**Hand-over after the visit: two-armed robot for assembly and machine tending**

The buyer makes robots and sells them from a catalogue to machine builders and integrators. They want a floor-standing industrial robot with two seven-axis arms on a turning torso, fifteen axes in all. It will assemble, pack and load machines where two people stand today. They expect to sell 300 a year. The mechanics should cost at most 40,000 dollars to build.

**Work**
- 10 kg on each hand, at full stretch.
- Machines stand on both sides, so the two tool faces must span at least 2.0 m.
- Speeds of at least 110°/s at the torso, 150°/s at the arm joints and 350°/s at the tool.
- Repeatability of 0.1 mm.
- If the supply fails, the arms must stay where they are, loaded.

**Fit**
- The foot must stand within 600 x 600 mm. Mass at most 250 kg. It is craned into place.
- Existing floor plates have eight M16 threads, at 140 and 220 mm from the foot's middle in both combinations, and two 12 mm pins at the front, 200 mm from the middle both ways.
- Existing tools fit the buyer's own face: 80 mm rim, four M6 and two 6 mm pins on a 63 mm circle.
- Each tool needs twelve signal wires and two air lines at 6 bar. The torso needs one more such set.
- Cables have snagged on fixtures before: nothing may hang outside between floor and tool.
- The buyer's cabinet holds the amplifiers and stop circuit. It runs on 200 V three-phase and is rated at 2.7 kW.

**Surroundings and upkeep**
- Indoor workshops, with dust and some oil mist.
- Worn wiring must be replaceable on site without stripping a whole arm.

## Design

**What 10 kg at full stretch asks of each joint**

The span sets the arm. With shoulder centres 530 mm apart, 2.0 m needs (2000 − 530) / 2 = 735 mm from shoulder to tool face. I take 360 mm to the elbow, 360 mm to the wrist and 155 mm to the tool face: 875 mm, so an arm need not lock straight at a machine. Equal links also fold well. At 135° of elbow bend the wrist comes back to 2 x 360 x cos 67.5° = 276 mm from the shoulder.

I estimate 22 kg of arm beyond the shoulder, centred 0.36 m out. The shoulder then holds (10 x 0.875 + 22 x 0.36) x 9.81 = 164 N m. The same sum gives about 78 N m at the elbow and 18 N m at the wrist bend.

**Getting the wiring through fifteen joints**

Nothing may hang outside, so wires and hoses must pass every joint inside. One way is a hollow gear with an ordinary motor beside it, joined by a belt. At the elbow that puts a 110 mm gear next to an 86 mm motor, 196 mm before any wall. With gear, motor, brake and encoder in line round one hollow shaft, the outer upper arm's elbow head is 132 mm across. I choose the hollow actuator. Its cable way narrows to 15.8 mm at the hand and 37.7 mm at the waist.

Planetary gears would cost less, but 3 arc minutes of play at 875 mm is 0.76 mm at the tool. Strain-wave gears avoid that play, and their cross-roller bearings carry the next link without further bearings.

**Four actuator sizes for fifteen axes**

The two arms are alike, so there are eight kinds of axis, and eight tailored drives would spoil the cost aim. Four sizes cover all: one size 40 at the waist, four size 32 at the shoulders, four size 25 for arm roll and elbow, and six size 20 from forearm roll to tool.

The motors turn at 3500 rpm, which is 21,000°/s. The output turns with the motor, so the reduction is the catalogue ratio plus one.

- Waist: 21,000 / 161 = 130°/s. The rated torque is 495 N m, and gravity asks nothing of a vertical axis.
- Shoulder: 21,000 / 121 = 174°/s, used to 170. Rated 271 N m against 164.
- Arm roll and elbow: the same speed. Rated 135 N m against 78.
- Forearm roll and wrist bend: 21,000 / 101 = 208°/s, used to 200. Rated 34 N m against 18.
- Tool: 21,000 / 51 = 412°/s, used to 400. Rated 23 N m.

Every motor has a spring-applied brake. The shoulder's holds 4 x 121 = 484 N m, the elbow's 2 x 121 = 242 N m and the wrist's 0.8 x 101 = 81 N m.

Inside an actuator, a 6061 aluminium frame carries the gear, the stator and two ball bearings for a ground 42CrMo4 shaft. An acetal tube keeps the wiring off the fast shaft. Oil seals keep grease from brake and encoder. The arm gears can be regreased through plugs; those at waist and tool are sealed for life.

**Castings that are also cable ducts**

The six links of an arm house six of its seven actuators and lead the wiring between them; the first sits in the torso. Milling the shoulder link from solid would start with a billet of about 181 x 176 x 239 mm, or 21 kg. Pressure dies cannot form its closed inner ways. Cored sand castings in A356-T6 avoid both troubles at 600 of each a year, with cheap patterns. They part on their plane of symmetry, have 1.2° of draft and carry 2 mm of stock or more where they are milled. Torso and links are aluminium because the joints must lift or turn them.

The pedestal only stands, so it is cast iron: cheap, stiff, and heavy where weight does no harm. The 250 kg limit leaves room for that.

At each bend the two links lie side by side as flat lobes, and a domed cover closes each outer face. The ABS domes are moulded in five shapes, twelve to a robot. Steel sleeves in their lugs take the screws' force.

**Holding an arm on its shoulder**

The shoulder gear's output has sixteen threads, but the link's neck and cable duct cover five. Eleven M6 screws remain, on a 50 mm radius. At 9 kN each and a friction of 0.15 they pass 11 x 9000 x 0.15 x 0.05 = 742 N m, more than the brake's 484. Where a neck would hide the gear's screws altogether, as at the roll axes of upper arm and forearm, a 7075 plate goes on the gear first and the link is screwed to it on a wider circle.

**Wiring that twists and can be replaced**

One unbroken harness from floor to tool would save contacts, but a worn elbow run would then mean stripping the arm. I divide each arm's wiring into shoulder, upper-arm and forearm harnesses, with plug pairs under the shoulder and elbow domes. The bends have room for a loop round their axis. The barrels of the arm and forearm rolls do not, so there the run twists along the axis: 170° over 365 mm is 466°/m at the arm roll.

Stiff hose is the limit. Air arrives in 4 x 2.5 mm hose and steps down to 3 x 2 mm from the shoulder dome to the tool. That costs flow: I estimate 37 litres a minute at 1 bar of drop.

**Bought parts**

Gears, frameless motors, brakes, encoder parts, bearings, seals, connectors and air unions are bought. All cabinet cables and air lines end on one panel at the pedestal's back, which also carries the batteries for the turn counters.

**Order of assembly and service**

Each actuator is finished on the bench. The waist actuator goes into the pedestal with the body harnesses already drawn through and tied. Next come its output plate and the torso, whose eight M8 screws are driven from above through the top and rear windows. Each arm grows outward: actuator, link, actuator. Dowels are pressed into castings and plates before these meet a gear, so no gear bearing takes the press force. Two M12 lifting eyes screw into the torso's crest for craning.

**Check against the brief**

- Fifteen axes: met, 1 + 2 x 7.
- 10 kg an arm: met in holding torque at every joint, by the estimated link masses, while the load's centre lies within 150 mm of the tool face's middle: 179 of 271 N m at the shoulder, 93 of 135 at arm roll and elbow, 33 of 34 at forearm roll and wrist bend, and 15 of 23 at the tool. With only 1 N m to spare at the wrist, the hand must be weighed, and a stronger gear fitted if it is heavier than estimated. Acceleration at full stretch is to be tested.
- Span of 2.0 m: met, 530 + 2 x 875 = 2,280 mm.
- Speeds: met axis by axis, 130°/s at the torso, 170 to 200°/s at the arm joints and 400°/s at the tool.
- Repeatability of 0.1 mm: to be tested.
- Holding without supply: met by the brakes' ratings, 484 N m against 179 at the shoulder, 242 against 93 at the elbow, 81 against 33 at the wrist and 41 against 15 at the tool.
- Foot: met, 500 x 506 mm. It must be bolted down, because its front edge is only about 160 mm ahead of the waist axis.
- Mass and craning: met, 220 kg, with threads for two lifting eyes of 340 kg each.
- Floor plate and tool face: met, eight 18 mm holes and two 12 mm pin holes on the plate's pattern; 80 mm rim, four M6 and two 6 mm pin holes on a 63 mm circle.
- Wires and air at both tools and torso, nothing outside: met, twelve wires and two hoses run inside to each. Air flow is to be tested.
- 200 V and 2.7 kW: the motors suit the voltage. All of them at rated torque and speed would take 27.6 N m x 367 rad/s = 10 kW, so the axes have to share the power. The cabinet's program must slow them all together before the amplifiers draw more than 2.4 kW. The brakes add 15 x 14 W = 0.21 kW, which makes 2.61 kW. The buyer has yet to confirm that limit, and that 0.09 kW is enough for encoders and cabinet electronics. The limit costs cycle time. To be tested.
- Dust and oil mist: gasket under the base panel, sealant under the covers; to be tested.
- Wiring replaced on site: missed for the two body harnesses. Met for the arms' runs that twist, by three harnesses each; the forearm's needs the tool flange taken off. The arm and forearm roll actuators have leads of their own, which do not twist but come out only with the actuator. The two body harnesses go through the waist actuator on the bench, so changing one means lifting the torso off; to be tested on site. They twist and wear too, so they should come out with the torso in place. Still to be worked out, and not in the model, are plugs that pass one by one down the waist's 37.7 mm way beside the other harness, and ties within reach of the rear and base windows.
- Cost of 40,000 dollars: not costed. Four actuator sizes, sand castings and the iron pedestal serve it, but the parts list must be priced before release.

Some weak spots stay open. The upper-arm and forearm harnesses are wear parts: if all their twist fell on the straight stretch, it would exceed what the hoses bear. They need a longer free run or a softer hose. At the end of the tool's travel one hose flexes on an estimated 12.6 mm radius, where 15 is advised, so its turn under the wrist's dome must be widened. A split hose could drop a gripped part, so each gripper needs a pilot-operated check valve that keeps it shut until air in the other hose opens it. At full elbow bend the raw castings pass within a few millimetres of each other, so their scatter must be watched, and the forearm's flank cut back if the foundry can't hold it. A hand there would be crushed: the robot needs a fence whose gate trips the cabinet's stop circuit, which takes floor space; whether the cells have it must be asked of the buyer. Left square, the cut edges of pedestal, torso, links, panels and the brackets that hold the wiring could cut a fitter's hand. Their drawings must therefore call for every such edge to be broken by 0.3 to 0.5 mm, a bevel too small to model.

Fence and check valves are added in each integrator's cell, so the robot must ship with a manual, still to be written, that calls for both. It must also give the reach that the fence must clear: the shoulder centres stand 283 mm from the waist axis, so a tool face comes 283 + 875 = 1,158 mm out, and tool and part add to that. I hold back the model's release for the body harnesses and these open points.

design.py (build123d, millimetres) builds the pieces and their assembly, and ends with product, the parts list, where each made piece names the folder of its shop programs. Its other words: bodies: what moves as one, the first standing still; joins: how the copies of a body hold; joints: a tree, each at 0 in the pose drawn; couples: gears, screws, belts and cables; order: each copy with the way it comes from, and how far; show: about six seconds of the product at work; stands: false if it is held, hung or bolted down; mounted: what a wall, door or bench holds; yearly: how many are made in a year; spec: the ratings, loads, sizes and flows of such a product; drives: what moves each axis; tools: tool points with their payload; harnesses: wires and cables with their ends, holds and runs, cut to length. Part 1 of 4:

FILE: design.py
"""Dual-arm industrial robot: two seven-axis arms on a turning torso, 10 kg an arm."""

import math
from collections import defaultdict
from functools import cache
from types import SimpleNamespace as Sizes

from build123d import *


# ---- Axes
SHOULDER_Z, SHOULDER_Y, SHOULDER_X = 1200, -100, 265
UPPER_ARM, FOREARM, HAND = 360, 360, 155
AXES = ("shoulder lift", "shoulder bend", "arm roll", "elbow", "forearm roll", "wrist bend", "flange roll")
TRAVEL = (180, 110, 170, 135, 180, 110, 180)
SPEED = (170, 170, 170, 170, 200, 200, 400)
WAIST_TRAVEL, WAIST_SPEED = 170, 130
WAIST_POSE = -3
POSE = {"left": (-36, -53, -10, -103, 0, 24, 0), "right": (51, 63, 23, 108, 54, -96, 0)}

# ---- Screws and fits. Screws and headless plugs go in with medium thread locker, which also seals them. Earth screws and headed plugs go in dry.
# The domes' screws have a nylon patch instead, since locker cracks ABS
PITCH = {2: 0.4, 2.5: 0.45, 3: 0.5, 4: 0.7, 5: 0.8, 6: 1, 8: 1.25, 12: 1.75}
TAP_DRILL = {2.5: 2.05, 3: 2.5, 4: 3.3, 5: 4.2, 6: 5, 8: 6.8, 12: 10.2}
TAP_DEPTH = {2.5: 6, 3: 7, 4: 9, 5: 11, 6: 13, 8: 17, 12: 23.5}
CLEARANCE = {2.5: 2.9, 3: 3.4, 4: 4.5, 5: 5.5, 6: 6.6, 8: 9, 16: 18}
COUNTERBORE = {2.5: 5, 3: 6.2, 4: 7.6, 5: 9.5, 6: 10.6, 8: 13.5}
HEAD = {2.5: 4.5, 3: 5.5, 4: 7, 5: 8.5, 6: 10, 8: 13, 16: 24}
KEY = {2.5: 2, 3: 2.5, 4: 3, 5: 4, 6: 5, 8: 6, 16: 14}
CAPTIVE_WASHER, CAPTIVE_WASHER_T = {6: 12, 8: 16}, 1.6  # on the screws that carry the torso and each whole arm
EARTH_WASHERS = {4: ((8, 0.8), (7.6, 1)), 6: ((12, 1.6), (11.8, 1.5))}  # diameter and thickness of an earth screw's captive plain and spring washers
EARTH_LENGTH = {4: 10, 6: 16}
HEADED_PLUGS = {"Grease plug": (6, 5, 10, 2.5), "Eyebolt plug": (12, 12, 17, 3)}  # thread, its length, and the head's diameter and height
LENGTHS = (4, 5, 6, 8, 10, 12, 14, 16, 20, 25, 30, 35, 40, 45, 50)
ENGAGED = 1.5  # diameters of thread, at least, that a long screw has in aluminium
LEAD_IN, REAM_STOCK, DRILL_POINT = 0.5, 0.2, 0.3  # the point of a drill is so many diameters long
PILOT_DEPTH, PILOT_PLAY, CASTING_PLAY = 2, 0.02, 0.07  # the play comes off the spigot's radius; a casting's milled bore takes more
BEARING_GRIP, PLASTIC_GRIP, SEAL_GRIP, LIP_GRIP = 0.005, 0.04, 0.1, 0.25  # interference on the radius
GLUE_PLAY = 0.012  # off the radius of a shaft that parts are bonded to
DOWEL_D, DOWEL_SEAT, DOWEL_LENGTH, DOWEL_DEPTH = 4, 3.97, 12, 6  # the seat is reamed under size
DOWEL_SLIP = 4.2  # the dowel's hole in a gear's output: the dowel only clocks what the close pilot centres
DRAFT = math.tan(math.radians(1.2))
STOCK = 2  # on cast faces that are machined

# ---- Hollow actuators: radii, and heights above the face that bears on the link
AIR_GAP, GEAR_SPIGOT, BRAKE_SPIGOT, CAP_SPIGOT = 0.4, 1.2, 3, 1
COIL_GAP, STATOR_LEDGE = 2, 1  # air between the coil ends and earthed metal; the shoulder that the stator's core stops on
GEAR_RING, GEAR_GROOVE = 1, (1.6, 0.75)  # cord of the O-ring under a gear, and width and depth of its groove: squeezed by a quarter
TAIL_STEP, DISC_STEP, SHAFT_FLAT = 0.5, 1, 1.2  # the brake hub's seat, the slit disc's seat and their flat lie so far under the seal's track
TRACK_CONE, NECK_CONE = 1.5, 0.7  # length of the cone that leads a lip onto its track, and its rise on the shaft's neck
SEAL_LEDGE, SEAL_SUNK = 1.2, 0.5  # the shoulder that the frame's oil seal is pressed against, and the room in front of the seal
ENCODER_HEIGHT, DISC_DEPTH, CAP_DEPTH, CAP_FLOOR = 6, 4, 13.5, 3
CAP_SEALANT, BAY_ROOM = 0.05, 1  # film of liquid gasket between rear cap and brake core; room round the board in the cap
DISC_SCREW, DISC_SCREW_LENGTH, DISC_SCREW_DEPTH = 2, 3, 2.1  # the set screw in the slit disc's hub
DUST_GAP = 0.15  # between that hub and the dust seal's lip, which has no grease to run on
PLATE_RECESS, PLATE_SUNK, PLATE_SKIRT = 2, 0.2, 2  # the seal plate lies in the gear's recess, under the output face, which alone bears the link
O_RING, O_RING_GAP = 1.5, 1.2  # round the seal plate: squeezed by a fifth
NIPPLE_R, NIPPLE_HEIGHT, NIPPLE_GLAND = 2, 2.4, 1.8  # on the seal plate: it lets grease in, and the output turns the plate by it
NIPPLE_STEM_R, NIPPLE_SEAT, NIPPLE_BORE_R = 1.75, 3.47, 0.9  # its seat is reamed under size
TUBE_COLLAR, TUBE_TAIL, TUBE_DRAFT = 1, 0.5, math.tan(math.radians(0.5))  # the guard tube's tail stands so far out of the rear cap
TUBE_PLAY, BELL_WALL, BELL_FLARE, BELL_PLAY = 0.25, 3, 2, 0.5  # the tube's bell mouth lines the bore of the next link
OUTPUT_SEAL_T, OUTPUT_SEAL_W = 4, 4.5  # the lip seal in a link, which runs on the gear's outer ring
LOCK_THREAD, LOCK_LENGTH, KEYWAY_DEPTH = 3, 6, 1  # the radial screw that clocks and locks a stator by its keyway
GEAR_EFFICIENCY = 0.7
NOTCH = {4: 9.5, 6: 12.7, 8: 15.9}  # width of the bays for a frame's screw heads
BOARD_LENGTH, BOARD_WIDTH, BOARD_THICKNESS, BOARD_CORNER = 46, 19, 1.6, 14
BOARD_SCREWS, BOARD_HOLE, PIN_HOLE = [(-19, 4), (19, 4)], 2.7, 0.8
BOARD_PLUG, PLUG_MIDDLE = (0, -5), -3.5  # the socket's place, and the y of its plug with the latch
ENCODER_PINS = [(2 * k - 5, 6) for k in range(6)]
MOTOR_SOCKET, BRAKE_SOCKET, SOCKET_SUNK = (10, 8.6), (8, 6), 5
SOCKET_WINDOW, PLUG_WINDOW, WINDOW_CORNER = (13, 10), (22, 14), 2.5
COLLAR_HOLE, COLLAR_GRIP = (15, 6), 0.25  # a foam collar closes the window round the encoder's plug


def actuator(**given):
    """The sizes of one actuator, with the heights that follow from its gear, motor and brake."""
    a = Sizes(**given)
    a.output = a.flange_t + a.gear_length
    a.ring_top = a.flange_t + a.ring_t
    a.web = a.flange_t + GEAR_SPIGOT - a.web_t
    a.core_top = a.web - COIL_GAP - a.end_turns
    a.core_end = a.core_top - a.stack
    a.hub_r, a.hub_top, a.hub_end = a.bearing_r + 2.5, a.flange_t + 4, a.core_end - 1
    a.brake_top = a.core_end - max(6, a.end_turns + COIL_GAP)
    a.frame_end = a.brake_top - BRAKE_SPIGOT
    a.brake_end = a.frame_end - a.brake_length
    a.rear = a.brake_end - CAP_DEPTH
    a.race_r = a.shaft_r + 1.9
    a.seal_z = a.hub_top - a.bearing_w - SEAL_SUNK - a.seal_w
    a.neck_top, a.skirt_end = a.output - PLATE_RECESS - 0.5, a.output - PLATE_RECESS - a.seal_w
    a.wave_circle, a.nipple_circle = a.shaft_r + a.wave_screw, a.wave_r - 3
    a.collar_r, a.collar_top = a.wave_circle + a.wave_screw + 0.25, a.skirt_end - 0.5 - 2 * a.wave_screw
    a.collar_end = max(a.hub_top + 0.5, a.collar_top - 1.5 * a.wave_screw - 1)
    a.flat_end, a.disc_shoulder = a.brake_top - TRACK_CONE - 0.5, a.brake_end - 0.5
    a.cap_circle = (a.stator_r + a.body_r) / 2
    a.wave_low = a.output - PLATE_RECESS - 1 - round(a.gear_length / 3)
    a.lining_r = a.stator_r - 12
    a.socket_circle = a.stator_r - 5.5
    a.board_circle = a.shaft_r + 1 + BOARD_WIDTH / 2
    a.groove_circle, a.dust_lip_r, a.disc_r, a.dust_seal_r = a.output_r + 2.5, a.shaft_r + 2.5, a.shaft_r + 7.5, a.seal_r + 2.5
    a.disc_hub_r = a.dust_lip_r - LIP_GRIP - DUST_GAP
    a.plate_top, a.taper = a.output - PLATE_SUNK, (a.output - a.rear) * TUBE_DRAFT
    a.tube_r, a.tube_collar_r, a.bell_bore_r = a.bore_r - 0.5, a.seal_r - 2, a.way_r + BELL_WALL + BELL_PLAY
    return a


SIZE_20 = actuator(
    size=20, gear_r=45, gear_length=19, ring_t=13, gear_circle=42, gear_screw=3, ring_count=12, wave_r=25, wave_screw=2.5,
    output_r=36, output_circle=30.7, output_screw=4, output_count=8, flange_r=53, flange_t=16, mount_circle=49, mount_screw=4,
    body_r=43, web_t=2.2, stator_r=36, rotor_r=25.6, stack=10, end_turns=3, brake_length=11, cap_screw=3,
    shaft_r=12.5, bore_r=10.5, way_r=8.5, bell=9, bearing=6805, bearing_r=18.5, bearing_w=7, seal_r=16, seal_w=4,
    tie_x=29, torque=0.66, amps=1.4, wire="AWG24", brake_torque=0.8, gear_g=520, motor_g=260, brake_g=330, bearing_g=22)
SIZE_25 = actuator(
    size=25, gear_r=55, gear_length=34, ring_t=24, gear_circle=51, gear_screw=4, ring_count=12, wave_r=31.5, wave_screw=3,
    output_r=44, output_circle=38.5, output_screw=5, output_count=8, flange_r=63.5, flange_t=11, mount_circle=59, mount_screw=4,
    body_r=50, web_t=2.7, stator_r=43, rotor_r=29.6, stack=18, end_turns=4, brake_length=12, cap_screw=3,
    shaft_r=15, bore_r=12.5, way_r=10.5, bell=10, bearing=6806, bearing_r=21, bearing_w=7, seal_r=18.5, seal_w=4,
    tie_x=34, torque=1.6, amps=3, wire="AWG22", brake_torque=2, gear_g=1300, motor_g=620, brake_g=520, bearing_g=26)
SIZE_32 = actuator(
    size=32, gear_r=71, gear_length=42, ring_t=32, gear_circle=66, gear_screw=5, ring_count=12, wave_r=41, wave_screw=4,
    output_r=57, output_circle=50, output_screw=6, output_count=16, flange_r=83, flange_t=16, mount_circle=76.5, mount_screw=6,
    body_r=66, web_t=3.7, stator_r=57.5, rotor_r=38.6, stack=25, end_turns=5, brake_length=14, cap_screw=4,
    shaft_r=20, bore_r=16.5, way_r=14, bell=13, bearing=6808, bearing_r=26, bearing_w=7, seal_r=23.5, seal_w=4,
    tie_x=45, torque=3.2, amps=4.5, wire="AWG20", brake_torque=4, gear_g=3000, motor_g=1550, brake_g=1100, bearing_g=33)
SIZE_40 = actuator(
    size=40, gear_r=85, gear_length=51, ring_t=41, gear_circle=79, gear_screw=6, ring_count=12, wave_r=51, wave_screw=4,
    output_r=69, output_circle=61, output_screw=8, output_count=8, flange_r=100, flange_t=20, mount_circle=92, mount_screw=8,
    body_r=80, web_t=4.7, stator_r=70, rotor_r=47.6, stack=30, end_turns=6, brake_length=14, cap_screw=4,
    shaft_r=27.5, bore_r=23, way_r=20, bell=16, bearing=6811, bearing_r=36, bearing_w=9, seal_r=31.5, seal_w=5,
    tie_x=0, torque=4.4, amps=5, wire="AWG18", brake_torque=6, gear_g=5100, motor_g=2600, brake_g=1600, bearing_g=83)
ACTUATORS = (SIZE_20, SIZE_25, SIZE_32, SIZE_40)


def gearing(name, a, ratio, average, peak, sealed=False):
    """A strain-wave gear, rated at what it bears on average or what its motor gives through it, whichever is less."""
    return Sizes(name=name, a=a, ratio=ratio, rated=min(average, math.floor(a.torque * (ratio + 1) * GEAR_EFFICIENCY)), peak=peak, sealed=sealed)


# Catalogue ratios, diameters, lengths from face to face and torques in N m: the high-torque hat series, and in size 20 the flat one.
# A gear that no link encloses is sealed and greased for life
GEAR_40 = gearing("40", SIZE_40, 160, 557, 841, sealed=True)
GEAR_32 = gearing("32", SIZE_32, 120, 281, 459)
GEAR_25 = gearing("25", SIZE_25, 120, 140, 217)
GEAR_20 = gearing("20", SIZE_20, 100, 34, 57)
GEAR_20T = gearing("20T", SIZE_20, 50, 24, 39, sealed=True)
ARM_GEARS = (GEAR_32, GEAR_32, GEAR_25, GEAR_25, GEAR_20, GEAR_20, GEAR_20T)

# ---- Domed covers: a keyhole outline along X; the facet falls from (x, height) to the tail's height
COVER_WALL, COVER_FLOOR, COVER_RECESS, COVER_SCREW, COVER_CREASE = 3, 4, 5, 4, 8
SLEEVE_R, SLEEVE_HEAD_R, SLEEVE_HEAD = 3, 4.25, 0.8  # a headed steel sleeve in each lug takes the screw's force to the casting
CROWN_SPOT = (25, 0.4)  # radius and depth of the round flat on a shoulder dome


def both_sides(*spots):
    """Spots and their mirror images across X."""
    return [(x, side * y) for x, y in spots for side in ((1, -1) if y else (1,))]


SHOULDER_COVER = Sizes(head=90, half=61, blend=45, end=126, corner=20, height=41, sag=6, crown=2, facet=(44, 39), tail=14,
                       screws=both_sides((-77, 32), (-28, 78), (44, 70), (118, 38)))
SHOULDER_REAR_COVER = Sizes(head=88, half=68, blend=40, end=98, corner=30, height=42, sag=4, crown=2, facet=(62, 42), tail=22,
                            screws=both_sides((-75, 31), (-28, 76), (40, 70), (81, 57)))
ELBOW_COVER = Sizes(head=65, half=49, blend=60, end=134, corner=8, height=28, sag=3, crown=0, facet=(70, 27), tail=10,
                    screws=both_sides((-50, 29), (0, 58), (62, 42), (126, 41)))
WRIST_COVER = Sizes(head=52, half=49.5, blend=100, end=75, corner=9, height=26, sag=0, crown=0, facet=(40, 27), tail=8,
                    screws=both_sides((-46, 0), (-8, 45), (66.5, 41.5)))
WRIST_REAR_COVER = Sizes(head=55, half=34, blend=50, end=112, corner=8, height=24, sag=1, crown=0, facet=(64, 24), tail=9,
                         screws=both_sides((-49, 0), (0, 49), (98, 28)))

# ---- Arm links. Origin on the bend axis, X along the link, Z toward its cover.
# face: toward the mating lobe; seat: under the cover; rim: (radius, height) of the land round the face
# neck: rows of (x, radius below, half width above, height, upper corner radius)
# nose: (x of its tip, sweep in plan, bluntness, edge radius); channels: (from x, to x, half width, floor) of the cable way
# marks: (x, z, y, length, angle) of the zero-setting slots, and pads: of like pads without a slot; inlet, outlet: (x, z, y) of the grease ports
# mount, web, floor: where the actuators bear; clock: how far the gear's output is turned in the link; earths: (x, y, angle) of the earth lugs
# way: points along the harness; bundle: its diameter; loop: radius of its loop round the bend axis, and how far that is turned
# onward: (x, y, angle) of the bracket on which the next harness begins; junction: (x, y) of the plug pairs before it
LINK_WALL, PILOT_LENGTH, LAND = 5, 4, 2.5
MARK_WIDTH, MARK_DEPTH, MARK_PAD = 3.2, 2.5, 11
PLUG_THREAD, PLUG_LENGTH, PLUG_SINK, PLUG_BOSS, GREASE_WAY = 6, 6, (10.6, 1.5), 7, 3
INLET_HEIGHT = 4  # of the drilled grease way over a gear's output face
ACCESS_THREAD, ACCESS_SPOT = 8, 8.5  # plugged holes through which a straight driver reaches the screws under a cover
EARTH_SCREW, EARTH_THREAD = 4, 8  # and the depth of its blind thread in a web
HEAD_BAY, BACK_FACE_R, BACK_FACE_WIDTH = 12.7, 40, 6  # milled faces under a cup's screw heads

# These three start with a cup on a roll axis, and their head houses a bend actuator
SHOULDER_LINK = Sizes(
    roll=SIZE_32, bend=SIZE_32, cover=SHOULDER_REAR_COVER, head=89, blend=40, face=-10, mount=13, seat=68, rim=(89, 0),
    neck=[(70, 70, 70, 73, 3), (80, 70, 70, 73, 5), (100, 72, 72, 71, 28), (122, 72, 72, 69, 58)],
    nose=(106, 0, 20, 4), channels=[(40, 90, 36, 32)], floor=123, plate=0, end=150, gusset=0, inner_face=93, clock=11.25,
    cup=[(100, 76), (104, 84), (116, 88), (150, 88)], cup_face=101,
    marks=[(0, 18, 90.5, 30, 90), (136, 0, 90.5, 18, 0), (136, 0, -90.5, 18, 0)], inlet=(119, 88.5, 0), outlet=(128, 84.5, 26),
    pads=[], earths=[(62, 53, -80)], way=[(135, 0, 0), (104, 0, 10), (88, 0, 41), (75, 0, 74)], bundle=13)
# At full bend this link's nose, cup and inlet clear the forearm's flank and pads by the scatter of both castings
OUTER_UPPER_ARM = Sizes(
    roll=SIZE_25, bend=SIZE_25, cover=ELBOW_COVER, head=66, blend=60, face=2, mount=2, seat=55, rim=(66, 0),
    neck=[(66, 50, 50, 60, 3), (108, 44, 50, 60, 3), (128, 44, 50, 59, 3), (137, 44, 50, 57, 10), (165, 44, 47, 52, 43)],
    nose=(87, 1, 12, 4), channels=[(30, 128.5, 33, 17), (66, 124, 31, 11)], floor=139, plate=10, end=191, gusset=0, inner_face=129, clock=0,
    cup=[(130, 55), (138, 60), (158, 61.5), (176, 67.5), (191, 67.5)], cup_face=131, ring_circle=51, ring_screw=5,
    marks=[(0, 38, -67, 24, 90), (180, 0, -70.5, 16, 0)], inlet=(145, 0, -63), outlet=(157, 0, 63.5),
    pads=[(0, 38, 66.5, 24, 90)], earths=[(90, 39, 215)], way=[(150, 0, 0), (112, 0, 12), (72, 0, 56)], bundle=11)
OUTER_FOREARM = Sizes(
    roll=SIZE_20, bend=SIZE_20, cover=WRIST_REAR_COVER, head=56.5, blend=50, face=-2, mount=10, seat=50, rim=(56.5, 0),
    neck=[(65, 35, 35, 55, 3), (104, 35, 35, 55, 3), (114, 35, 35, 53, 8), (134, 35, 35, 44, 30)],
    nose=(73, 0.5, 10, 3), channels=[(30, 106.5, 22, 25), (58, 100, 20, 7)], floor=115, plate=11, end=157, gusset=(78, 50), inner_face=107, clock=0,
    cup=[(104, 50), (108, 52), (129, 52.5), (142, 56.5), (157, 56.5)], cup_face=105, ring_circle=42, ring_screw=4,
    marks=[(0, 36, 57, 20, 90), (146, 0, 59.5, 16, 0)], inlet=(122, 0, -55), outlet=(130, 0, 55),
    pads=[(0, 36, -57, 20, 90)], earths=[(42, 27, -60)], way=[(125, 0, 0), (90, 0, 12), (60, 0, 50)], bundle=9.5)
RING_ANGLES = (15, 105, 135, 165)  # each side of the cover's direction

# These three start on a bend axis, and their barrel houses a roll actuator
INNER_UPPER_ARM = Sizes(
    bend=SIZE_32, roll=SIZE_25, cover=SHOULDER_COVER, head=91, blend=45, face=12, mount=-SHOULDER_LINK.mount, web=58, seat=58, rim=(91, 0),
    neck=[(85, 62, 62, 64, 3), (108, 62, 62, 64, 4), (127, 61, 61, 61, 22), (148, 62, 62, 62.5, 57), (160, 65, 65, 65, 63.5)],
    nose=(93, 0.55, 30, 4), channels=[(77, 117, 30, 21)], end=166, band=67,
    marks=[(0, 27, 92.5, 20, 90), (143, 0, 67, 20, 0)], inlet=(0, 49, -92.5), outlet=(0, 49, 92.5),
    pads=[], earths=[(-28, 57, -10), (66, 45, -20)], way=[(94, -4, 60), (102, -8, 22), (130, 0, 0)],
    bundle=12.5, loop=(38, 60), junction=(18, 8), onward=(64, 18, -30))
INNER_FOREARM = Sizes(
    bend=SIZE_25, roll=SIZE_20, cover=ELBOW_COVER, head=68, blend=60, face=1, mount=-OUTER_UPPER_ARM.mount, web=53, seat=53, rim=(72, 13),
    neck=[(68, 50, 50, 58, 3), (120, 50, 50, 58, 3), (135, 50.5, 50.5, 55, 11), (170, 52, 52, 52.5, 48), (190, 54, 54, 54, 52.5)],
    nose=(86, 1.2, 14, 5), channels=[(62, 126, 33, 18)], end=199, band=55.5,
    marks=[(0, 20, -73.5, 24, 90), (165, 0, -56, 22, 0)], inlet=(-10, 47, -69.5), outlet=(-10, 45, 69.5),
    pads=[(104, 13, 51.5, 16, 0), (104, 13, -51.5, 16, 0)], earths=[(-22, 44, -10), (54, 30, -40)], way=[(76, -18, 58), (118, -6, 12), (165, 0, 0)],
    bundle=10, loop=(30, 45), junction=(20, 0), onward=(50, -5, -60))
WRIST_HOUSING = Sizes(
    bend=SIZE_20, roll=SIZE_20, cover=WRIST_COVER, head=53, blend=100, face=7, mount=-OUTER_FOREARM.mount, web=34, seat=46, rim=(55.5, 6),
    neck=[(40, 50.5, 50.5, 51, 3), (66, 50.5, 50.5, 51, 3), (76, 50.5, 50.5, 49, 11), (92, 51, 51, 51, 46), (102, 54, 54, 54, 52.5)],
    nose=(59, 0.1, 30, 3), channels=[(50, 71, 32, 16), (25, 60, 16, 36), (38, 62, 18, 27.5)], end=109, band=55.5,
    marks=[(0, 20, 57, 12, 90), (85, 0, 55.5, 20, 0)], inlet=(0, 29, -55.5), outlet=(0, 35, 55.5),
    pads=[], earths=[(22, -22, 60)], bundle=8.5, loop=(24, 0),
    way=[(34, 10, 52), (28, -24, 56), (-8, -30, 60), (-28, 0, 61), (-8, 24, 61), (26, 16, 54), (52, 3, 34), (63, 0, 15), (75, 0, 1), (92, 0, -3)])
LINKS = (SHOULDER_LINK, INNER_UPPER_ARM, OUTER_UPPER_ARM, INNER_FOREARM, OUTER_FOREARM, WRIST_HOUSING)
LINK_NAMES = ("Shoulder link", "Inner upper arm", "Outer upper arm", "Inner forearm", "Outer forearm", "Wrist housing")

# ---- Tool flange: the maker's own face, with four M6 and two 6 H7 pin holes on a 63 mm circle. A tool centres on the first 6 mm of the rim
FLANGE_PILOT, FLANGE_MARK = 6, 2.5
FLANGE_R, FLANGE_HEIGHT, FLANGE_CIRCLE, FLANGE_THREAD, FLANGE_PIN = 40, 10.5, 31.5, 6, 6
FLANGE_T = HAND - WRIST_HOUSING.end - SIZE_20.output
# An insert closes the bore. It carries a 12-pole M8 socket (IEC 61076-2-104) and two barbs for 4 x 2.5 hose, all under the face
INSERT_T, INSERT_COLLAR = 4, (10.5, 1.5)
TOOL_SOCKET, TOOL_THREAD, TOOL_PITCH, TOOL_SOCKET_R, TOOL_SOCKET_BACK, TOOL_NUT_T = (-3, 0), 8, 1, 5, 10, 2.5
TOOL_SOCKET_FRONT = FLANGE_T - 0.5  # one thread takes the ring nut and the plug's coupling
TOOL_BARBS, BARB_THREAD, BARB_HEX, HOSE_BARB = [(4.4, 3.2), (4.4, -3.2)], 4, (5, 2), 6
HOSE, ARM_HOSE = (4, 2.5), (3, 2)  # diameter and bore

# ---- Pedestal: rows of (z, half width, front y, back y)
COLUMN = [(50, 208, -134, 280), (130, 193, -134, 242), (240, 173, -132, 199), (350, 155, -129, 166), (460, 139, -126, 142),
          (570, 127, -123, 127), (680, 122, -121, 122), (790, 120, -120, 120), (904, 120, -120, 120)]
COLUMN_WALL, COLUMN_FILLET, PEDESTAL_TOP = 14, 24, 898
WAIST_MOUNT, WAIST_DECK = 876, 26
FOOT, FOOT_CORNER, FOOT_Y, FOOT_T, FOOT_RIDGE = 500, 110, 92.5, 20, 26
FOOT_PAD, PAD_END_R = 46, 62.5  # width and end radius of the milled band round each corner
FOOT_BOLTS = [(sx * x, FOOT_Y + sy * y) for x, y in ((140, 220), (220, 140)) for sx in (1, -1) for sy in (1, -1)]
FLOOR_BOLT, WASHER_T = 45, 3
FOOT_PINS, FOOT_PIN_D = [(200, FOOT_Y - 200), (-200, FOOT_Y - 200)], 12
MARK_LENGTH = 8  # of the zero-setting slots on each side of the waist's seam

# ---- Torso
TORSO_BOTTOM, TORSO_WALL, TORSO_TOP = 901, 10, 1341
WAIST_PLATE = Sizes(roll=SIZE_40, plate=16, rim=104, ring_circle=94, ring_screw=8)
WAIST_RING = [(87, 26), (87, 37), (94, 163.5), (94, 174.5)]  # radius, and angle each side of the back: under the rear and top windows
TORSO_EARTH, BACK_FACER_R = [(0, 80), (20, 80), (-20, 80)], 50
TORSO_SEAT, TORSO_FLANGE, TORSO_WAY = WAIST_MOUNT + SIZE_40.output + WAIST_PLATE.plate, 14, 72
TOOLING_CIRCLE = 96  # plugged holes in the shoulder walls
CHEST = [(895, 120, -120, 120), (950, 120, -128, 120), (1000, 124, -144, 120), (1050, 128, -162, 119), (1100, 130, -178, 118),
         (1150, 128, -188, 110), (1200, 124, -190, 78), (1240, 118, -180, 30), (1270, 110, -160, -30)]
BARREL_R, BARREL_HALF, BARREL_RECESS, CHEST_BLEND = 119, 133, 110, 16
SHOULDER_MOUNT = SHOULDER_X - SHOULDER_LINK.floor - SIZE_32.output
SHOULDER_WALL = 20
CREST = [(1286, 122, 76), (1316, 112, 58), (1330, 92, 47), (1347, 74, 38)]  # z, half length, half width
CREST_ROOM = [(1280, 56, 60), (1330, 52, 34)]
CHEST_CAP_X, CHEST_CAP_R, CHEST_HOLE_R, CHEST_CAP_T, CHEST_CAP_STEM = 26, 17, 12, 2.5, 16
CHEST_CAP_DISH = (14.5, 0.4)  # radius and depth inside the cap's raised rim
CHEST_CAP_BORE_R, BARB, BARB_DEPTH, BARB_LAND = 10.5, 0.4, 11.8, 1  # the hollow stem snaps behind the wall
STEM_SLOTS, STEM_SLOT_WIDTH, STEM_SLOT_DEPTH = 3, 3.2, 11  # cuts across the stem part it into spring fingers
EYEBOLTS, EYEBOLT_THREAD, EYEBOLT_SEAT = [(66, 0), (-66, 0)], 12, (31, 3)  # for two DIN 580 M12 lifting eyes, 340 kg each, over the shoulder walls

# ---- Panels on the top and the back: outline, the window behind it, screws and sockets
PANEL_T = 3.04
TOP_COVER = Sizes(face=Plane((0, SHOULDER_Y, TORSO_TOP), (1, 0, 0), (0, 0, 1)), outline=(96, 56, 27), window=(68, 30, 8),
                  screws=both_sides((-41, 0), (-16, 21), (16, 21), (41, 0)), screw=4)
OUTLET_TILT, BASE_TILT = 30, 20
OUTLET_PANEL = Sizes(face=Plane((0, 78, 1142), (-1, 0, 0), Vector(0, 1, 0).rotate(Axis.X, OUTLET_TILT)), outline=(160, 120, 40), window=(128, 88, 26),
                     screws=both_sides((-60, 41), (0, 52), (60, 41)), screw=4)
BASE_PANEL = Sizes(face=Plane((0, 180, 232), (-1, 0, 0), Vector(0, 1, 0).rotate(Axis.X, BASE_TILT)), outline=(172, 320, 12), window=(140, 288, 10),
                   screws=both_sides((-78, 152), (0, 152), (78, 152), (-78, 76), (78, 76), (-78, 0), (78, 0)), screw=5)
TOP_SEAT, BASE_LEDGE, GASKET_T, GASKET_FITTED = (100, 61, 28), 8, 1.5, 1.2
ENCODER_SOCKET = Sizes(flange=(62, 48), body=(44, 34), poles=30, pitch=3.6, header=(32.3, 5.3, 4.7), screws=both_sides((-27, 20), (27, 20)), spots=[(-30, 60), (-30, 0)])
POWER_SOCKET = Sizes(flange=(66, 32), body=(48, 24), poles=24, pitch=4.8, header=(37.2, 7.2, 6.2), screws=[(-29, 0), (29, 0)], spots=[(-35, -56), (-35, -96), (35, -56), (35, -96)])
USER_SOCKETS, USER_THREAD = [(-52, 116), (-22, 116), (8, 116)], 14
AIR_INLETS, AIR_THREAD = [(x, y) for y in (64, 28, -8) for x in (22, 54)], 20
OUTLET_SOCKET, AIR_OUTLETS = (0, 6), [(-40, 6), (40, 6)]
SOCKET_FRONT, SOCKET_BACK, SOCKET_FLANGE, SOCKET_CORNER, FINE_PITCH = 18, 12, 2, 3, 1
BULKHEAD_PLAY, UNION_THREAD_LENGTH = 0.4, 9
EARTH_BOLT, EARTH_BOLT_LENGTH, LUG_T = (50, 100), 30, 0.8
WASHERS = {"Floor washer": (17, 30, WASHER_T), "Earth washer": (8.4, 16, 1.6), "Lock washer": (8.4, 15, 0.8)}  # bore, diameter, thickness
EAR, EAR_SIZE, EAR_SUNK = (32, 122), (44, 40, 18), 12  # the earth ear in the pedestal's window: middle of its edge, size, depth under the panel
STRAP_SCREW, EAR_PAD = 6, 14
EAR_SCREWS = {STRAP_SCREW: (42, 128), EARTH_SCREW: (22, 128)}
NUTS = {"Earth nut": (8, 13, 6.8), "Socket nut": (USER_THREAD, 17, 4), "Union nut": (AIR_THREAD, 24, 5)}  # thread, across flats, height
BATTERY, BATTERY_SCREWS, BATTERY_SPOTS = (44, 18, 18), [(-27, 0), (27, 0)], [(-34, -129), (34, -129)]

# ---- Cable bracket: the harness is tied to the bar over its window
BRACKET_T, BRACKET_BEND, BRACKET_LENGTH, BRACKET_HEIGHT = 1.9, 2, 18, 19
BRACKET_SIDE, BRACKET_TOE, BRACKET_WINDOW, BRACKET_WINDOW_Z = -5, 8, (8, 3), 10
BRACKET_SCREWS, TIE_HEIGHT, LEAD_R = [(-4.5, 3), (4.5, 3)], 15.5, 3
BRACKET_THREAD = 5  # depth of its blind threads in a link's web

# ---- Tie mast: one hangs under the waist actuator, and one stands on its output. Each harness is tied through a pair of slots
MAST_T, MAST_BEND, MAST_WIDTH, MAST_HEIGHT, MAST_FACE, MAST_TOE, MAST_CORNER = 3.04, 3.5, 80, 249, -26, -51, 4
MAST_SCREWS, MAST_SCREW = [(-30, -44), (0, -44), (30, -44)], 4
TIE_ROWS, TIE_PITCH, TIE_SLOT, TIE_SPAN, TRUNK_R = (77, 237), 26, (4, 8), 14, 8.5


# ---- Features that many pieces share
UP = (Align.CENTER, Align.CENTER, Align.MIN)
DOWN = (Align.CENTER, Align.CENTER, Align.MAX)


def polar(radius, angle):
    return radius * math.cos(math.radians(angle)), radius * math.sin(math.radians(angle))


def bolt_circle(radius, count):
    return [polar(radius, 360 * (k + 0.5) / count) for k in range(count)]


def level(z):
    return Plane.XY.offset(z)


def underside(z):
    return Plane((0, 0, z), (1, 0, 0), (0, 0, -1))


def chamfered(corners):
    """A closed (radius, z) profile; a third number chamfers that corner."""
    points = []
    for k, (r, z, *chamfer_size) in enumerate(corners):
        if not chamfer_size:
            points.append((r, z))
            continue
        for other in (corners[k - 1], corners[(k + 1) % len(corners)]):
            share = chamfer_size[0] / math.dist((r, z), other[:2])
            points.append((r + (other[0] - r) * share, z + (other[1] - z) * share))
    return points


def turned(corners, on=Plane.XY):
    """The profile revolved about the plane's normal."""
    with BuildPart() as part:
        with BuildSketch(Plane.XZ):
            with BuildLine():
                Polyline(*chamfered(corners), close=True)
            make_face()
        revolve(axis=Axis.Z)
    return on.location * part.part


def sleeve(inner, outer, z0, z1, on=Plane.XY):
    return turned([(inner, z0), (outer, z0), (outer, z1), (inner, z1)], on)


def holes(face, spots, d, depth, thread=0, thread_depth=0, sink=None, ream=False, through=True, tip=0, countersink=0):
    """A pattern of like holes, down from a face; sink is a counterbore's (diameter, depth)."""
    return Sizes(face=face, spots=spots, d=d, depth=depth, thread=thread, thread_depth=thread_depth, sink=sink, ream=ream, through=through, tip=tip, countersink=countersink)


def tapped(face, spots, m, through=0, sink=None, depth=0):
    if through:
        return holes(face, spots, TAP_DRILL[m], through, m, through, sink)
    depth = depth or TAP_DEPTH[m]
    return holes(face, spots, TAP_DRILL[m], depth + 2 * PITCH[m], m, depth, sink, through=False)


def tapped_for(face, spots, m, grip):
    """Blind threads for the shortest screw that engages well under so much grip."""
    engaged = min(n for n in LENGTHS if n >= grip + ENGAGED * m) - grip
    return tapped(face, spots, m, depth=engaged + math.ceil(3 * PITCH[m]) / 2)


def cleared(face, spots, m, depth, sunk=0):
    return holes(face, spots, CLEARANCE[m], depth, sink=(COUNTERBORE[m], sunk) if sunk else None)


def drill(*patterns):
    """Cuts hole patterns into the part that is being built."""
    tools = []
    for h in patterns:
        steps = [step for step in (h.sink, (h.thread, h.thread_depth)) if step and step[0]]
        if h.depth > h.thread_depth:
            steps.append((h.d, h.depth))
        if h.ream and not (h.through or h.tip):
            steps.append((round(h.d - REAM_STOCK, 1), h.depth + 1))
        corners, z = [(0, 0)], 0
        for d, depth in steps:
            corners += [(d / 2, z), (d / 2, -depth)]
            z = -depth
        if h.countersink:
            corners[1:2] = [(h.countersink / 2, 0), (h.d / 2, (h.d - h.countersink) / 2)]
        tool = turned([*corners, (0, z - h.tip)])
        tools += [h.face.location * Pos(spot) * tool for spot in h.spots]
    add(tools, mode=Mode.SUBTRACT)


def eased(rows, step):
    """Rows at even steps, on curves that pass through the given rows and never overshoot them."""
    spans = [b[0] - a[0] for a, b in zip(rows, rows[1:])]
    rates = [[(v - u) / span for u, v in zip(a, b)] for a, b, span in zip(rows, rows[1:], spans)]
    inner = [[2 * p * q / (p + q) if p * q > 0 else 0 for p, q in zip(a, b)] for a, b in zip(rates, rates[1:])]
    slopes, count, out = [rates[0], *inner, rates[-1]], round(sum(spans) / step), []
    for i in range(count + 1):
        at = rows[0][0] + sum(spans) * i / count
        k = max(n for n in range(len(spans)) if rows[n][0] <= at)
        t, span = (at - rows[k][0]) / spans[k], spans[k]
        out.append([(1 - t) ** 2 * ((1 + 2 * t) * a + t * span * p) + t * t * ((3 - 2 * t) * b + (t - 1) * span * q)
                    for a, b, p, q in zip(rows[k], rows[k + 1], slopes[k], slopes[k + 1])])
    return out


def drafted(parting, corners, lean, reach=300):
    """A polygon on a parting plane, drawn out to both sides while it drifts along lean by the draft."""
    rims = [Wire.make_polygon([parting.from_local_coords((u + lean[0] * abs(w) * DRAFT, v + lean[1] * abs(w) * DRAFT, w)) for u, v in corners])
            for w in (-reach, 0, reach)]
    return Solid.make_loft(rims, ruled=True)


def flare_end(head, half, blend):
    """Where the hollow arc from a round head meets a straight tail."""
    return math.sqrt((head + blend) ** 2 - (half + blend) ** 2)


def keyhole_width(x, head, half, blend):
    end = flare_end(head, half, blend)
    if x <= end * head / (head + blend):
        return math.sqrt(head ** 2 - x ** 2)
    return half + blend - math.sqrt(blend ** 2 - max(end - x, 0) ** 2)


def keyhole(head, half, blend, end):
    flare, share = flare_end(head, half, blend), head / (head + blend)
    x, y = flare * share, (half + blend) * share
    with BuildSketch() as outline:
        with BuildLine():
            ThreePointArc((x, y), (-head, 0), (x, -y))
            RadiusArc((x, y), (flare, half), -blend)
            RadiusArc((x, -y), (flare, -half), blend)
            Polyline((flare, half), (end, half), (end, -half), (flare, -half))
        make_face()
    return outline.sketch


# ---- Covers
def dome(c, inset):
    """A cover's outer body, or with an inset the room under it."""
    head, half, blend = c.head - inset, c.half - inset, c.blend + inset

    def flank(x, side):
        width = side * keyhole_width(x, head, half, blend)
        height = c.height - inset - c.sag * math.sin(math.pi / 2 * x / c.end) ** 2
        return Edge.make_bezier((x, width, 0), (x, width - side * 0.06 * height, 0.56 * height), (x, 0.54 * width, height), (x, 0, height))

    def arch(x):
        left, right = flank(x, 1), flank(x, -1)
        return Wire([left, right, Edge.make_line(right @ 0, left @ 0)])

    count = round(c.end / 5)
    first = flank(0, 1)
    fall = Vector(c.facet[1] - c.tail, 0, c.end - c.facet[0]).normalized()
    with BuildPart() as part:
        add(Solid.make_loft([arch((c.end + 2) * k / count) for k in range(count + 1)]))
        revolve(Face(Wire([first, Edge.make_line(first @ 1, (0, 0, 0)), Edge.make_line((0, 0, 0), first @ 0)])), Axis.Z, 180)
        split(bisect_by=Plane((c.end, 0, c.tail), z_dir=fall).offset(-inset), keep=Keep.BOTTOM)
        facet = max(faces().filter_by(GeomType.PLANE), key=lambda face: face.normal_at().dot(fall))
        fillet([e for e in facet.edges() if e.center().X < c.end], COVER_CREASE - inset)
        if c.crown:
            split(bisect_by=level(c.height - c.crown - inset), keep=Keep.BOTTOM)
        # The tail's end and its round corners lean in by the draft
        for z in (-1, c.height):
            end, corner = c.end - inset - 0.07 * z, c.corner - inset
            with BuildSketch(level(z)):
                with Locations((end - corner, 0)):
                    Rectangle(2 * c.corner + 10, 2 * c.head, align=(Align.MIN, Align.CENTER))
                with Locations((end, 0)):
                    RectangleRounded(4 * corner, 2 * half + 2, corner - 0.5, align=(Align.MAX, Align.CENTER), mode=Mode.SUBTRACT)
        loft(ruled=True, mode=Mode.SUBTRACT)
    return part.part


def screw_bays(c, radius, z, taper):
    """A round-ended bay from each screw out through the nearest edge of a cover."""
    with BuildPart() as bay:
        for height in (0, c.height):
            with BuildSketch(level(z + height)):
                SlotCenterPoint((10, 0), (0, 0), 2 * (radius + height * math.tan(math.radians(taper))))
        loft(ruled=True)
    flare, bays = flare_end(c.head, c.half, c.blend), []
    for x, y in c.screws:
        out = (x, y) if x < 0.7 * flare else (c.end - x < 10, math.copysign(c.half - abs(y) < 10, y))
        if out == (0, 0):
            out = (x - c.end + c.corner, y - math.copysign(c.half - c.corner, y))
        bays.append(Pos(x, y) * Rot(0, 0, math.degrees(math.atan2(out[1], out[0]))) * bay.part)
    return bays


@cache
def cover_pin():
    return sleeve(0, SLEEVE_R - PLASTIC_GRIP, -1, COVER_FLOOR + 1)


def cover_outside(c):
    with BuildPart() as part:
        add(dome(c, 0))
        add(screw_bays(c, COVER_RECESS, COVER_FLOOR, 1.5), mode=Mode.SUBTRACT)
        add([Pos(spot) * cover_pin() for spot in c.screws], mode=Mode.SUBTRACT)
        if c.crown:
            radius, depth = CROWN_SPOT
            add(turned([(0, -depth), (radius - depth, -depth), (radius + 1, 1), (0, 1)], level(c.height - c.crown)), mode=Mode.SUBTRACT)
    return part.part


def cover_room(c):
    with BuildPart() as part:
        add(dome(c, COVER_WALL))
        add(screw_bays(c, COVER_RECESS + COVER_WALL - 0.5, -1, 1.5), mode=Mode.SUBTRACT)
    return part.part


def cover(c):
    with BuildPart() as part:
        add(cover_outside(c))
        add(cover_room(c), mode=Mode.SUBTRACT)
    return part.part


def make_shoulder_cover():
    return cover(SHOULDER_COVER)


def make_shoulder_rear_cover():
    return cover(SHOULDER_REAR_COVER)


def make_elbow_cover():
    return cover(ELBOW_COVER)


def make_wrist_cover():
    return cover(WRIST_COVER)


def make_wrist_rear_cover():
    return cover(WRIST_REAR_COVER)


# ---- Arm links: sand castings in the T6 temper, parted on their plane of symmetry
PRINT = 30  # how far a core reaches into the mould


def has_cup(k):
    return hasattr(k, "cup")


def along_link(x, way=1):
    return Plane((x, 0, 0), (0, 0, -way), (way, 0, 0))


def roll_seat(k):
    """Where the roll actuator stands in a link's coordinates."""
    return along_link(k.floor + k.plate + k.roll.output, -1) if has_cup(k) else along_link(k.end)


def bend_seat(k):
    """Where the bend actuator stands in a link's coordinates."""
    return underside(k.mount) if has_cup(k) else level(k.mount)


def output_seat(k):
    """Where the output that carries a link stands in its coordinates."""
    return Plane(roll_seat(k).location * Rot(0, 0, k.clock)) if has_cup(k) else bend_seat(k)


def side_face(x, z, y):
    return Plane((x, y, z), (1, 0, 0), (0, y, 0))


def port_face(k, port):
    """A grease port's face, which looks away from its gear's axis."""
    x, z, y = port
    return Plane((x, y, z), (1, 0, 0), (0, y, z)) if has_cup(k) else Plane((x, y, z), (0, 0, 1), (x, y, 0))


def inlet_angle(k):
    """Where a link's grease inlet lies round the output that carries it."""
    x, y, _ = output_seat(k).to_local_coords(port_face(k, k.inlet).origin)
    return math.degrees(math.atan2(y, x))


def neck_section(x, radius, half, height, corner, middle):
    """Round below, square-shouldered above; the top falls to both sides by the draft."""
    run, rise = half - corner, height - corner - middle
    flank = math.degrees(math.atan2(rise, run) - math.acos((radius - corner) / math.hypot(run, rise)))
    y, z = polar(radius, flank)
    edges = [Edge.make_three_point_arc((x, -y, middle + z), (x, 0, middle - radius), (x, y, middle + z))]
    for side in (1, -1):
        arc = [(x, side * (run + u), height - corner + v) for u, v in (polar(corner, angle) for angle in (flank, 44, 88.5))]
        ridge = (x, 0, arc[2][2] + abs(arc[2][1]) * math.tan(math.radians(1.5)))
        edges += [Edge.make_line((x, side * y, middle + z), arc[0]), Edge.make_three_point_arc(*arc), Edge.make_line(arc[2], ridge)][::side]
    return Wire(edges)


def swing_room(k, wall=0):
    """What the mating lobe sweeps: all below the link's inner face, up to its nose. True for y over 0."""
    tip, sweep_back, blunt, edge = k.nose
    root, sections = edge + 1 + wall, []
    for y in range(-108, 109, 12):
        x = tip + sweep_back * (math.hypot(y, blunt) - blunt) + y * DRAFT + wall * math.hypot(1, sweep_back * y / math.hypot(y, blunt))
        z = k.face + LAND + wall + y * DRAFT
        bend = Edge.make_tangent_arc((x - root, y, z), (1, 0, 0), (x, y, z - root))
        rest = Wire.make_polygon([bend @ 1, (x, y, -100), (-110, y, -100), (-110, y, z), bend @ 0], close=False)
        sections.append(Wire([bend, *rest.edges()]))
    return Solid.make_loft(sections)


def link_tail(k):
    """From the head to the roll end: the flare, the neck and its rounded nose."""
    start, _, half, height, _ = k.neck[0]
    middle = min(k.face + LAND, 0) * 2
    with BuildPart() as part:
        extrude(level(middle - 1) * keyhole(k.head - 0.4, half, k.blend, start), height + 3 - middle, dir=(0, 0, 1))
        add(Solid.make_loft([neck_section(*row, middle) for row in eased(k.neck, 5)]))
        Box(300, 300, 300, align=(Align.MIN, Align.MIN, Align.CENTER), mode=Mode.INTERSECT)
        add(swing_room(k), mode=Mode.SUBTRACT)
        fillet([e for e in part.edges(Select.NEW) if min((e @ 0.5).X, (e @ 0.5).Y) > 0.1], k.nose[3])
        mirror(about=Plane.XZ)
    return part.part

def link_blank(k):
    """A link's outside as cast, with stock on its seat, face and end."""
    top = k.seat + STOCK + k.head * DRAFT
    bottom = k.face - STOCK - k.rim[0] * DRAFT
    step, end = k.cover.end - 3, k.end + 1.75 * STOCK
    with BuildPart() as part:
        rim_r, rim_h = k.rim
        rim = [(rim_r, k.face + rim_h), (k.head, k.face + rim_h + 7)] if rim_h else []
        add(turned([(0, bottom - 1), (rim_r, bottom - 1), *rim, (k.head, top + 1), (0, top + 1)]))
        add(drafted(Plane.XZ, [(-110, bottom), (110, bottom), (110, -100), (-110, -100)], (0, 1)), mode=Mode.SUBTRACT)
        add(link_tail(k))
        if has_cup(k):
            add(cup_blank(k))
        else:
            shoulder = k.neck[-1]
            add(turned([(0, shoulder[0] - 5), (shoulder[1] - 4, shoulder[0] - 5), (k.band, shoulder[0] - 0.5), (k.band, k.end + 3 * STOCK), (0, k.end + 3 * STOCK)], along_link(0)))
        add(drafted(Plane.XZ, [(-110, top), (step, top), (step + 8, top + 40), (-110, top + 40)], (1, -1)), mode=Mode.SUBTRACT)
        add(drafted(Plane.XZ, [(end, -110), (end + 20, -110), (end + 20, 110), (end, 110)], (-1, 0)), mode=Mode.SUBTRACT)
        for x, z, y, length, angle in k.marks + k.pads:
            for drop in (0, 9):
                with BuildSketch(side_face(x, z, y).offset(-drop)):
                    RectangleRounded(length + 5 + 0.1 * drop, MARK_PAD + 0.6 * drop, 3, rotation=angle)
            loft(ruled=True)
        if k is not SHOULDER_LINK:
            boss = [(0, 0), (PLUG_BOSS, 0), (PLUG_BOSS + 1.5, -7), (0, -7)]
            add([turned(boss, port_face(k, port)) for port in (k.inlet, k.outlet)])
    return part.part


def cup_blank(k):
    with BuildPart() as part:
        with BuildSketch(Plane.XZ):
            with BuildLine():
                Spline(*[(x, -r) for x, r in eased(k.cup, 3)])
                Polyline((k.end, -k.cup[-1][1]), (k.end + 3 * STOCK, -k.cup[-1][1]), (k.end + 3 * STOCK, 0), (k.cup[0][0], 0), (k.cup[0][0], -k.cup[0][1]))
            make_face()
        revolve(axis=Axis.X)
        add(drafted(Plane.XZ, [(0, -110), (k.cup_face, -110), (k.cup_face, 110), (0, 110)], (1, 0)), mode=Mode.SUBTRACT)
        if k.gusset:
            x, r = k.gusset
            cone = turned([(0, x), (k.neck[0][1] - 3, x), (r, k.cup_face + 3), (0, k.cup_face + 3)], along_link(0))
            add(cone - drafted(Plane.XZ, [(0, -110), (200, -110), (200, 2), (0, 2)], (0, 1)))
    return part.part


def output_recess(a, mouth):
    """The bored room for a gear, in the actuator's coordinates: its pilot takes the output ring."""
    roof = a.output - PILOT_DEPTH
    return [(0, a.output), (a.output_r, a.output), (a.output_r, roof, LEAD_IN), (a.gear_r + 1, roof), *recess_mouth(a, mouth)]


def seal_mouth(a, mouth):
    """Where the output seal's seat begins: at the link's mouth, or in the skirt that covers the frame's flange."""
    return max(mouth, a.flange_t + 1)


def recess_mouth(a, mouth):
    start, seat, skirt = seal_mouth(a, mouth), a.gear_r + OUTPUT_SEAL_T, a.flange_r + 0.5
    seal = [(a.gear_r + 1, start + OUTPUT_SEAL_W), (seat, start + OUTPUT_SEAL_W), (seat, start + LEAD_IN), (seat + LEAD_IN, start)]
    if start == mouth:
        return [*seal, (0, mouth)]
    return [*seal, (skirt, start), (skirt, mouth + LEAD_IN), (skirt + LEAD_IN, mouth), (0, mouth)]


def gear_mouth(k):
    """How far along the actuator that carries a link the mouth of its gear room lies."""
    return roll_seat(k).origin.X - k.end if has_cup(k) else k.face - k.mount


def motor_bore(a, mouth, depth):
    """The bored seat of an actuator's frame, in the actuator's coordinates."""
    pilot = [(0, -depth), (a.body_r, -depth), (a.body_r, -LEAD_IN), (a.body_r + LEAD_IN, 0)]
    return pilot + ([(a.flange_r + 0.5, 0), (a.flange_r + 0.5, mouth)] if mouth else []) + [(0, mouth)]


def seat_depth(a):
    return TAP_DEPTH[a.mount_screw] + 6


def barrel_depth(a):
    """A barrel is bored past the end of its actuator, so that no cast wall stands beside it."""
    return 1 - a.rear


def link_bores(k):
    """The profiles that are bored on the bend axis and on the roll axis."""
    if not has_cup(k):
        return output_recess(k.bend, gear_mouth(k)), motor_bore(k.roll, 0, barrel_depth(k.roll))
    mouth, floor = gear_mouth(k), k.roll.output + k.plate
    cup = [(0, floor), (k.roll.gear_r + 1, floor), *recess_mouth(k.roll, mouth)] if k.plate else output_recess(k.roll, mouth)
    return motor_bore(k.bend, k.mount - k.face, seat_depth(k.bend) + 4), cup


def nose_room(k, radius, end):
    with BuildPart() as part:
        add(sleeve(0, radius, k.nose[0], end, along_link(0)))
        split(bisect_by=Plane.ZX)
        add(swing_room(k, LINK_WALL), mode=Mode.SUBTRACT)
        mirror(about=Plane.XZ)
    return part.part


def channel(x0, x1, half, floor, top):
    """A cored way; its ends lean back from the parting."""
    lean = 2 * half * DRAFT
    with BuildPart() as part:
        with BuildSketch(level(floor)):
            Polygon((x0, 0), (x0 + lean, -half), (x1 - lean, -half), (x1, 0), (x1 - lean, half), (x0 + lean, half), align=None)
            fillet([v for v in vertices() if abs(v.Y) > 1], 5)
        extrude(amount=top - floor)
    return part.part


def cup_link_rooms(k, below, sky):
    a, b = k.bend, k.roll
    pilot, clear, deck, belly = a.body_r - STOCK, a.body_r + 1.5, k.mount + seat_depth(a), k.head - 9
    wide = [(belly, deck + 4), (belly, k.seat - 19), (belly - 5, k.seat - 14), (belly - 5, sky)] if belly > clear + 8 else [(clear, sky)]
    head = turned([(0, below - 15), (pilot, below), (pilot, deck - 0.5), (clear, deck + 2), *wide, (0, sky)])
    way, room, floor = b.way_r + 5, b.gear_r + 1 - STOCK, k.floor + STOCK
    mouth = [(room, k.end + 20), (0, k.end + 35)]
    if k.plate:
        cup = turned([(0, k.cup_face - 5), (way, k.cup_face - 5), (way, floor), (room, floor), *mouth], along_link(0))
        return [head, cup, nose_room(k, k.neck[-1][1] - LINK_WALL - 2, k.cup_face - 1)]
    # The shoulder link: a sloping duct for the harness, and a pocket in front of the screw bosses
    wall = k.cup_face + LINK_WALL + 1
    cup = turned([(0, wall + 2), (way, wall + 2), (way, floor), (b.output_r - STOCK, floor), (b.output_r - STOCK, floor + PILOT_DEPTH), (room, floor + PILOT_DEPTH), *mouth], along_link(0))
    with BuildPart() as duct:
        with BuildSketch(Plane.XZ):
            Polygon((k.floor - 5, -1), (k.floor - 5, deck - 6), (wall - 2, deck + 4), (a.mount_circle - 3, deck + 4), (k.head, k.mount), (k.head + 8, -1), align=None)
        extrude(amount=b.way_r - 2, both=True)
    bosses = [Pos(k.inner_face - STOCK, side * (b.way_r + 18.5), deck) * Box(30, 40, 40, align=(Align.MIN, Align.CENTER, Align.MIN)) for side in (1, -1)]
    return [head, cup, duct.part, channel(a.body_r - 22, wall, b.output_circle - 6, deck + 0.5, k.seat - 11) - bosses]


def barrel_link_rooms(k, below, sky):
    a, b = k.bend, k.roll
    roof, room, way = k.mount + a.output - PILOT_DEPTH - STOCK, a.gear_r + 1 - STOCK, a.bell_bore_r - STOCK
    dish = [(k.head - 15, k.web + STOCK + 0.5), (k.head - 15, sky)] if k.web < k.seat else [(way + 7, sky)]
    head = turned([(0, below - 15), (room, below), (room, roof), (way, roof), (way, k.web - 5), (way + 7, k.web + STOCK + 0.5), *dish, (0, sky)])
    pilot, clear, deck = b.body_r - STOCK, b.body_r + 1, k.end - barrel_depth(b) + 4
    barrel = turned([(0, deck - 3), (pilot, deck - 3), (pilot, k.end + 2 * PRINT), (0, k.end + 3 * PRINT)], along_link(0))
    return [head, barrel, nose_room(k, clear, deck)]


def link_core(k):
    """The sand cores of a link, with their prints"""
    below, sky = k.face - PRINT, k.seat + PRINT
    with BuildPart() as part:
        add([channel(*way, sky) for way in k.channels])
        add((cup_link_rooms if has_cup(k) else barrel_link_rooms)(k, below, sky))
        add(drafted(Plane.XZ, [(-110, sky - 1), (k.end, sky - 1), (k.end, sky + 20), (-110, sky + 20)], (0, -2)), mode=Mode.SUBTRACT)
    return part.part


def mount_holes(a, seat):
    """Threads and dowel hole for an actuator's flange."""
    return {"mount": tapped(seat, bolt_circle(a.mount_circle, a.ring_count), a.mount_screw),
            "mount dowel": holes(seat, [(-a.mount_circle, 0)], DOWEL_SEAT, DOWEL_DEPTH, ream=True, through=False)}


def output_holes(a, seat, thickness):
    """Sunk screw holes and dowel hole in what stands on an actuator's output."""
    face = seat.offset(a.output + thickness)
    return {"output": cleared(face, bolt_circle(a.output_circle, a.output_count), a.output_screw, thickness, a.output_screw + 0.5),
            "output dowel": holes(face, [(0, a.output_circle)], DOWEL_SEAT, thickness, ream=True)}


def nipple_holes(a, seat, angle=0):
    """The pocket for a seal plate's nipple and its O-ring; it stays blind where a gear is greased for life."""
    face, spots = Plane(seat.location * underside(a.output).location), [polar(a.nipple_circle, -angle)]
    gland, bore = 2 * (NIPPLE_R + O_RING_GAP), 2 * NIPPLE_R + 0.4
    return {"nipple gland": holes(face, spots, gland, NIPPLE_GLAND, through=False, countersink=gland + 0.6, tip=DRILL_POINT * gland),
            "nipple": holes(face, spots, bore, INLET_HEIGHT + GREASE_WAY / 2 + 0.3, through=False, tip=DRILL_POINT * bore)}


def ring_spots(k):
    if k is WAIST_PLATE:
        return [(x, y) for y, x in both_sides(*[polar(*spot) for spot in WAIST_RING])]
    return both_sides(*[polar(k.ring_circle, angle) for angle in RING_ANGLES])


def cup_screws(k):
    """(y, z) of the screws through a cup's floor. The shoulder link takes eleven of the gear's sixteen threads: its neck and cable duct cover five."""
    if k.plate:
        return [(y, z) for z, y in ring_spots(k)]
    a = k.roll
    return [polar(a.output_circle, 360 * n / a.output_count)[::-1] for n in (-2, -1, 1, 2, *range(5, 12))]


def cup_holes(k):
    """Screws from outside, below the neck, and from under the cover; and the dowel."""
    m, found = k.ring_screw if k.plate else k.roll.output_screw, {}
    for name, x, side in (("outer", k.cup_face + STOCK, -1), ("inner", k.inner_face, 1)):
        found[name] = cleared(along_link(x, -1), [(z, y) for y, z in cup_screws(k) if z * side > 0], m, k.floor - x)
    if k.plate:
        return found | {"cup dowel": holes(found["outer"].face, [(-k.ring_circle, 0)], DOWEL_D, found["outer"].depth, ream=True)}
    return found | {"cup dowel": holes(along_link(k.floor), [polar(k.roll.output_circle, 90 - k.clock)], DOWEL_SEAT, DOWEL_DEPTH, ream=True, through=False)}


def access_holes(k):
    """Spot-faced holes through the head's far wall, in line with the screws under the cover."""
    found = {}
    for y, z in cup_screws(k):
        if y > 0 and z > 0:
            high, low = (math.sqrt(k.head ** 2 - (y + side * ACCESS_SPOT / 2) ** 2) for side in (-1, 1))
            start, inside = math.ceil(high), math.sqrt(k.bend.body_r ** 2 - (y + ACCESS_THREAD / 2) ** 2)
            found[f"access {len(found) + 1}"] = tapped(along_link(-start, -1), both_sides((z, y)), ACCESS_THREAD, round(start - inside), (ACCESS_SPOT, math.ceil(start - low)))
    return found


def head_bay(k):
    """Half length and floor of the cut that faces the wall for the screws under the cover."""
    y, z = max(spot for spot in cup_screws(k) if spot[1] > 0)
    return round(y + (4.5 if k.plate else 6.5)), round(z - 6)


def screw_lanes(k):
    """The y of screws that lie so low that the same cut goes on to the motor's bore, to let their heads pass."""
    return [y for y, z in cup_screws(k) if 0 < z < k.mount + seat_depth(k.bend) + HEAD_BAY / 2]


def back_face_circle(k):
    return k.ring_circle - HEAD[k.ring_screw] / 2 - 0.5 + BACK_FACE_R


def head_faces(k):
    """What is milled away under the heads of a cup's screws."""
    half, floor = head_bay(k)
    with BuildPart() as bay:
        with BuildSketch(level(floor)):
            with Locations((k.inner_face - HEAD_BAY / 2, 0)):
                SlotCenterToCenter(2 * half, HEAD_BAY, rotation=90)
            for y in screw_lanes(k):
                SlotArc(Edge.make_line((k.bend.body_r / 2, y), (k.inner_face - HEAD_BAY, y)), HEAD_BAY)
        extrude(amount=k.seat + 1 - floor)
    with BuildPart() as back:
        with BuildSketch(along_link(k.cup_face + STOCK, -1)):
            if k.plate:
                SlotArc(Edge.make_three_point_arc(*[polar(back_face_circle(k), angle) for angle in (RING_ANGLES[1], 180, -RING_ANGLES[1])]), 2 * BACK_FACE_R)
            else:
                with Locations((k.face - STOCK, 0)):
                    Rectangle(k.head, 3 * k.head, align=(Align.MAX, Align.CENTER))
        extrude(amount=BACK_FACE_WIDTH, dir=(-1, 0, 0))
    return [bay.part, back.part]


def bracket_seats(k):
    """A link's cable brackets stand on the rear cap of its bend actuator, or on its web: at the end of the loop, and where the next harness begins."""
    if has_cup(k):
        return [bend_seat(k).location * underside(k.bend.rear).location * Pos(k.bend.tie_x, 0, 0)]
    radius, turn = k.loop
    return [Rot(0, 0, turn) * Pos(0, radius, k.web), *([web_place(k, k.onward)] if hasattr(k, "onward") else [])]


def web_place(k, spot):
    """A place on the milled face under a link's cover."""
    x, y, angle = spot
    return Pos(x, y, k.seat if has_cup(k) else k.web) * Rot(0, 0, angle)
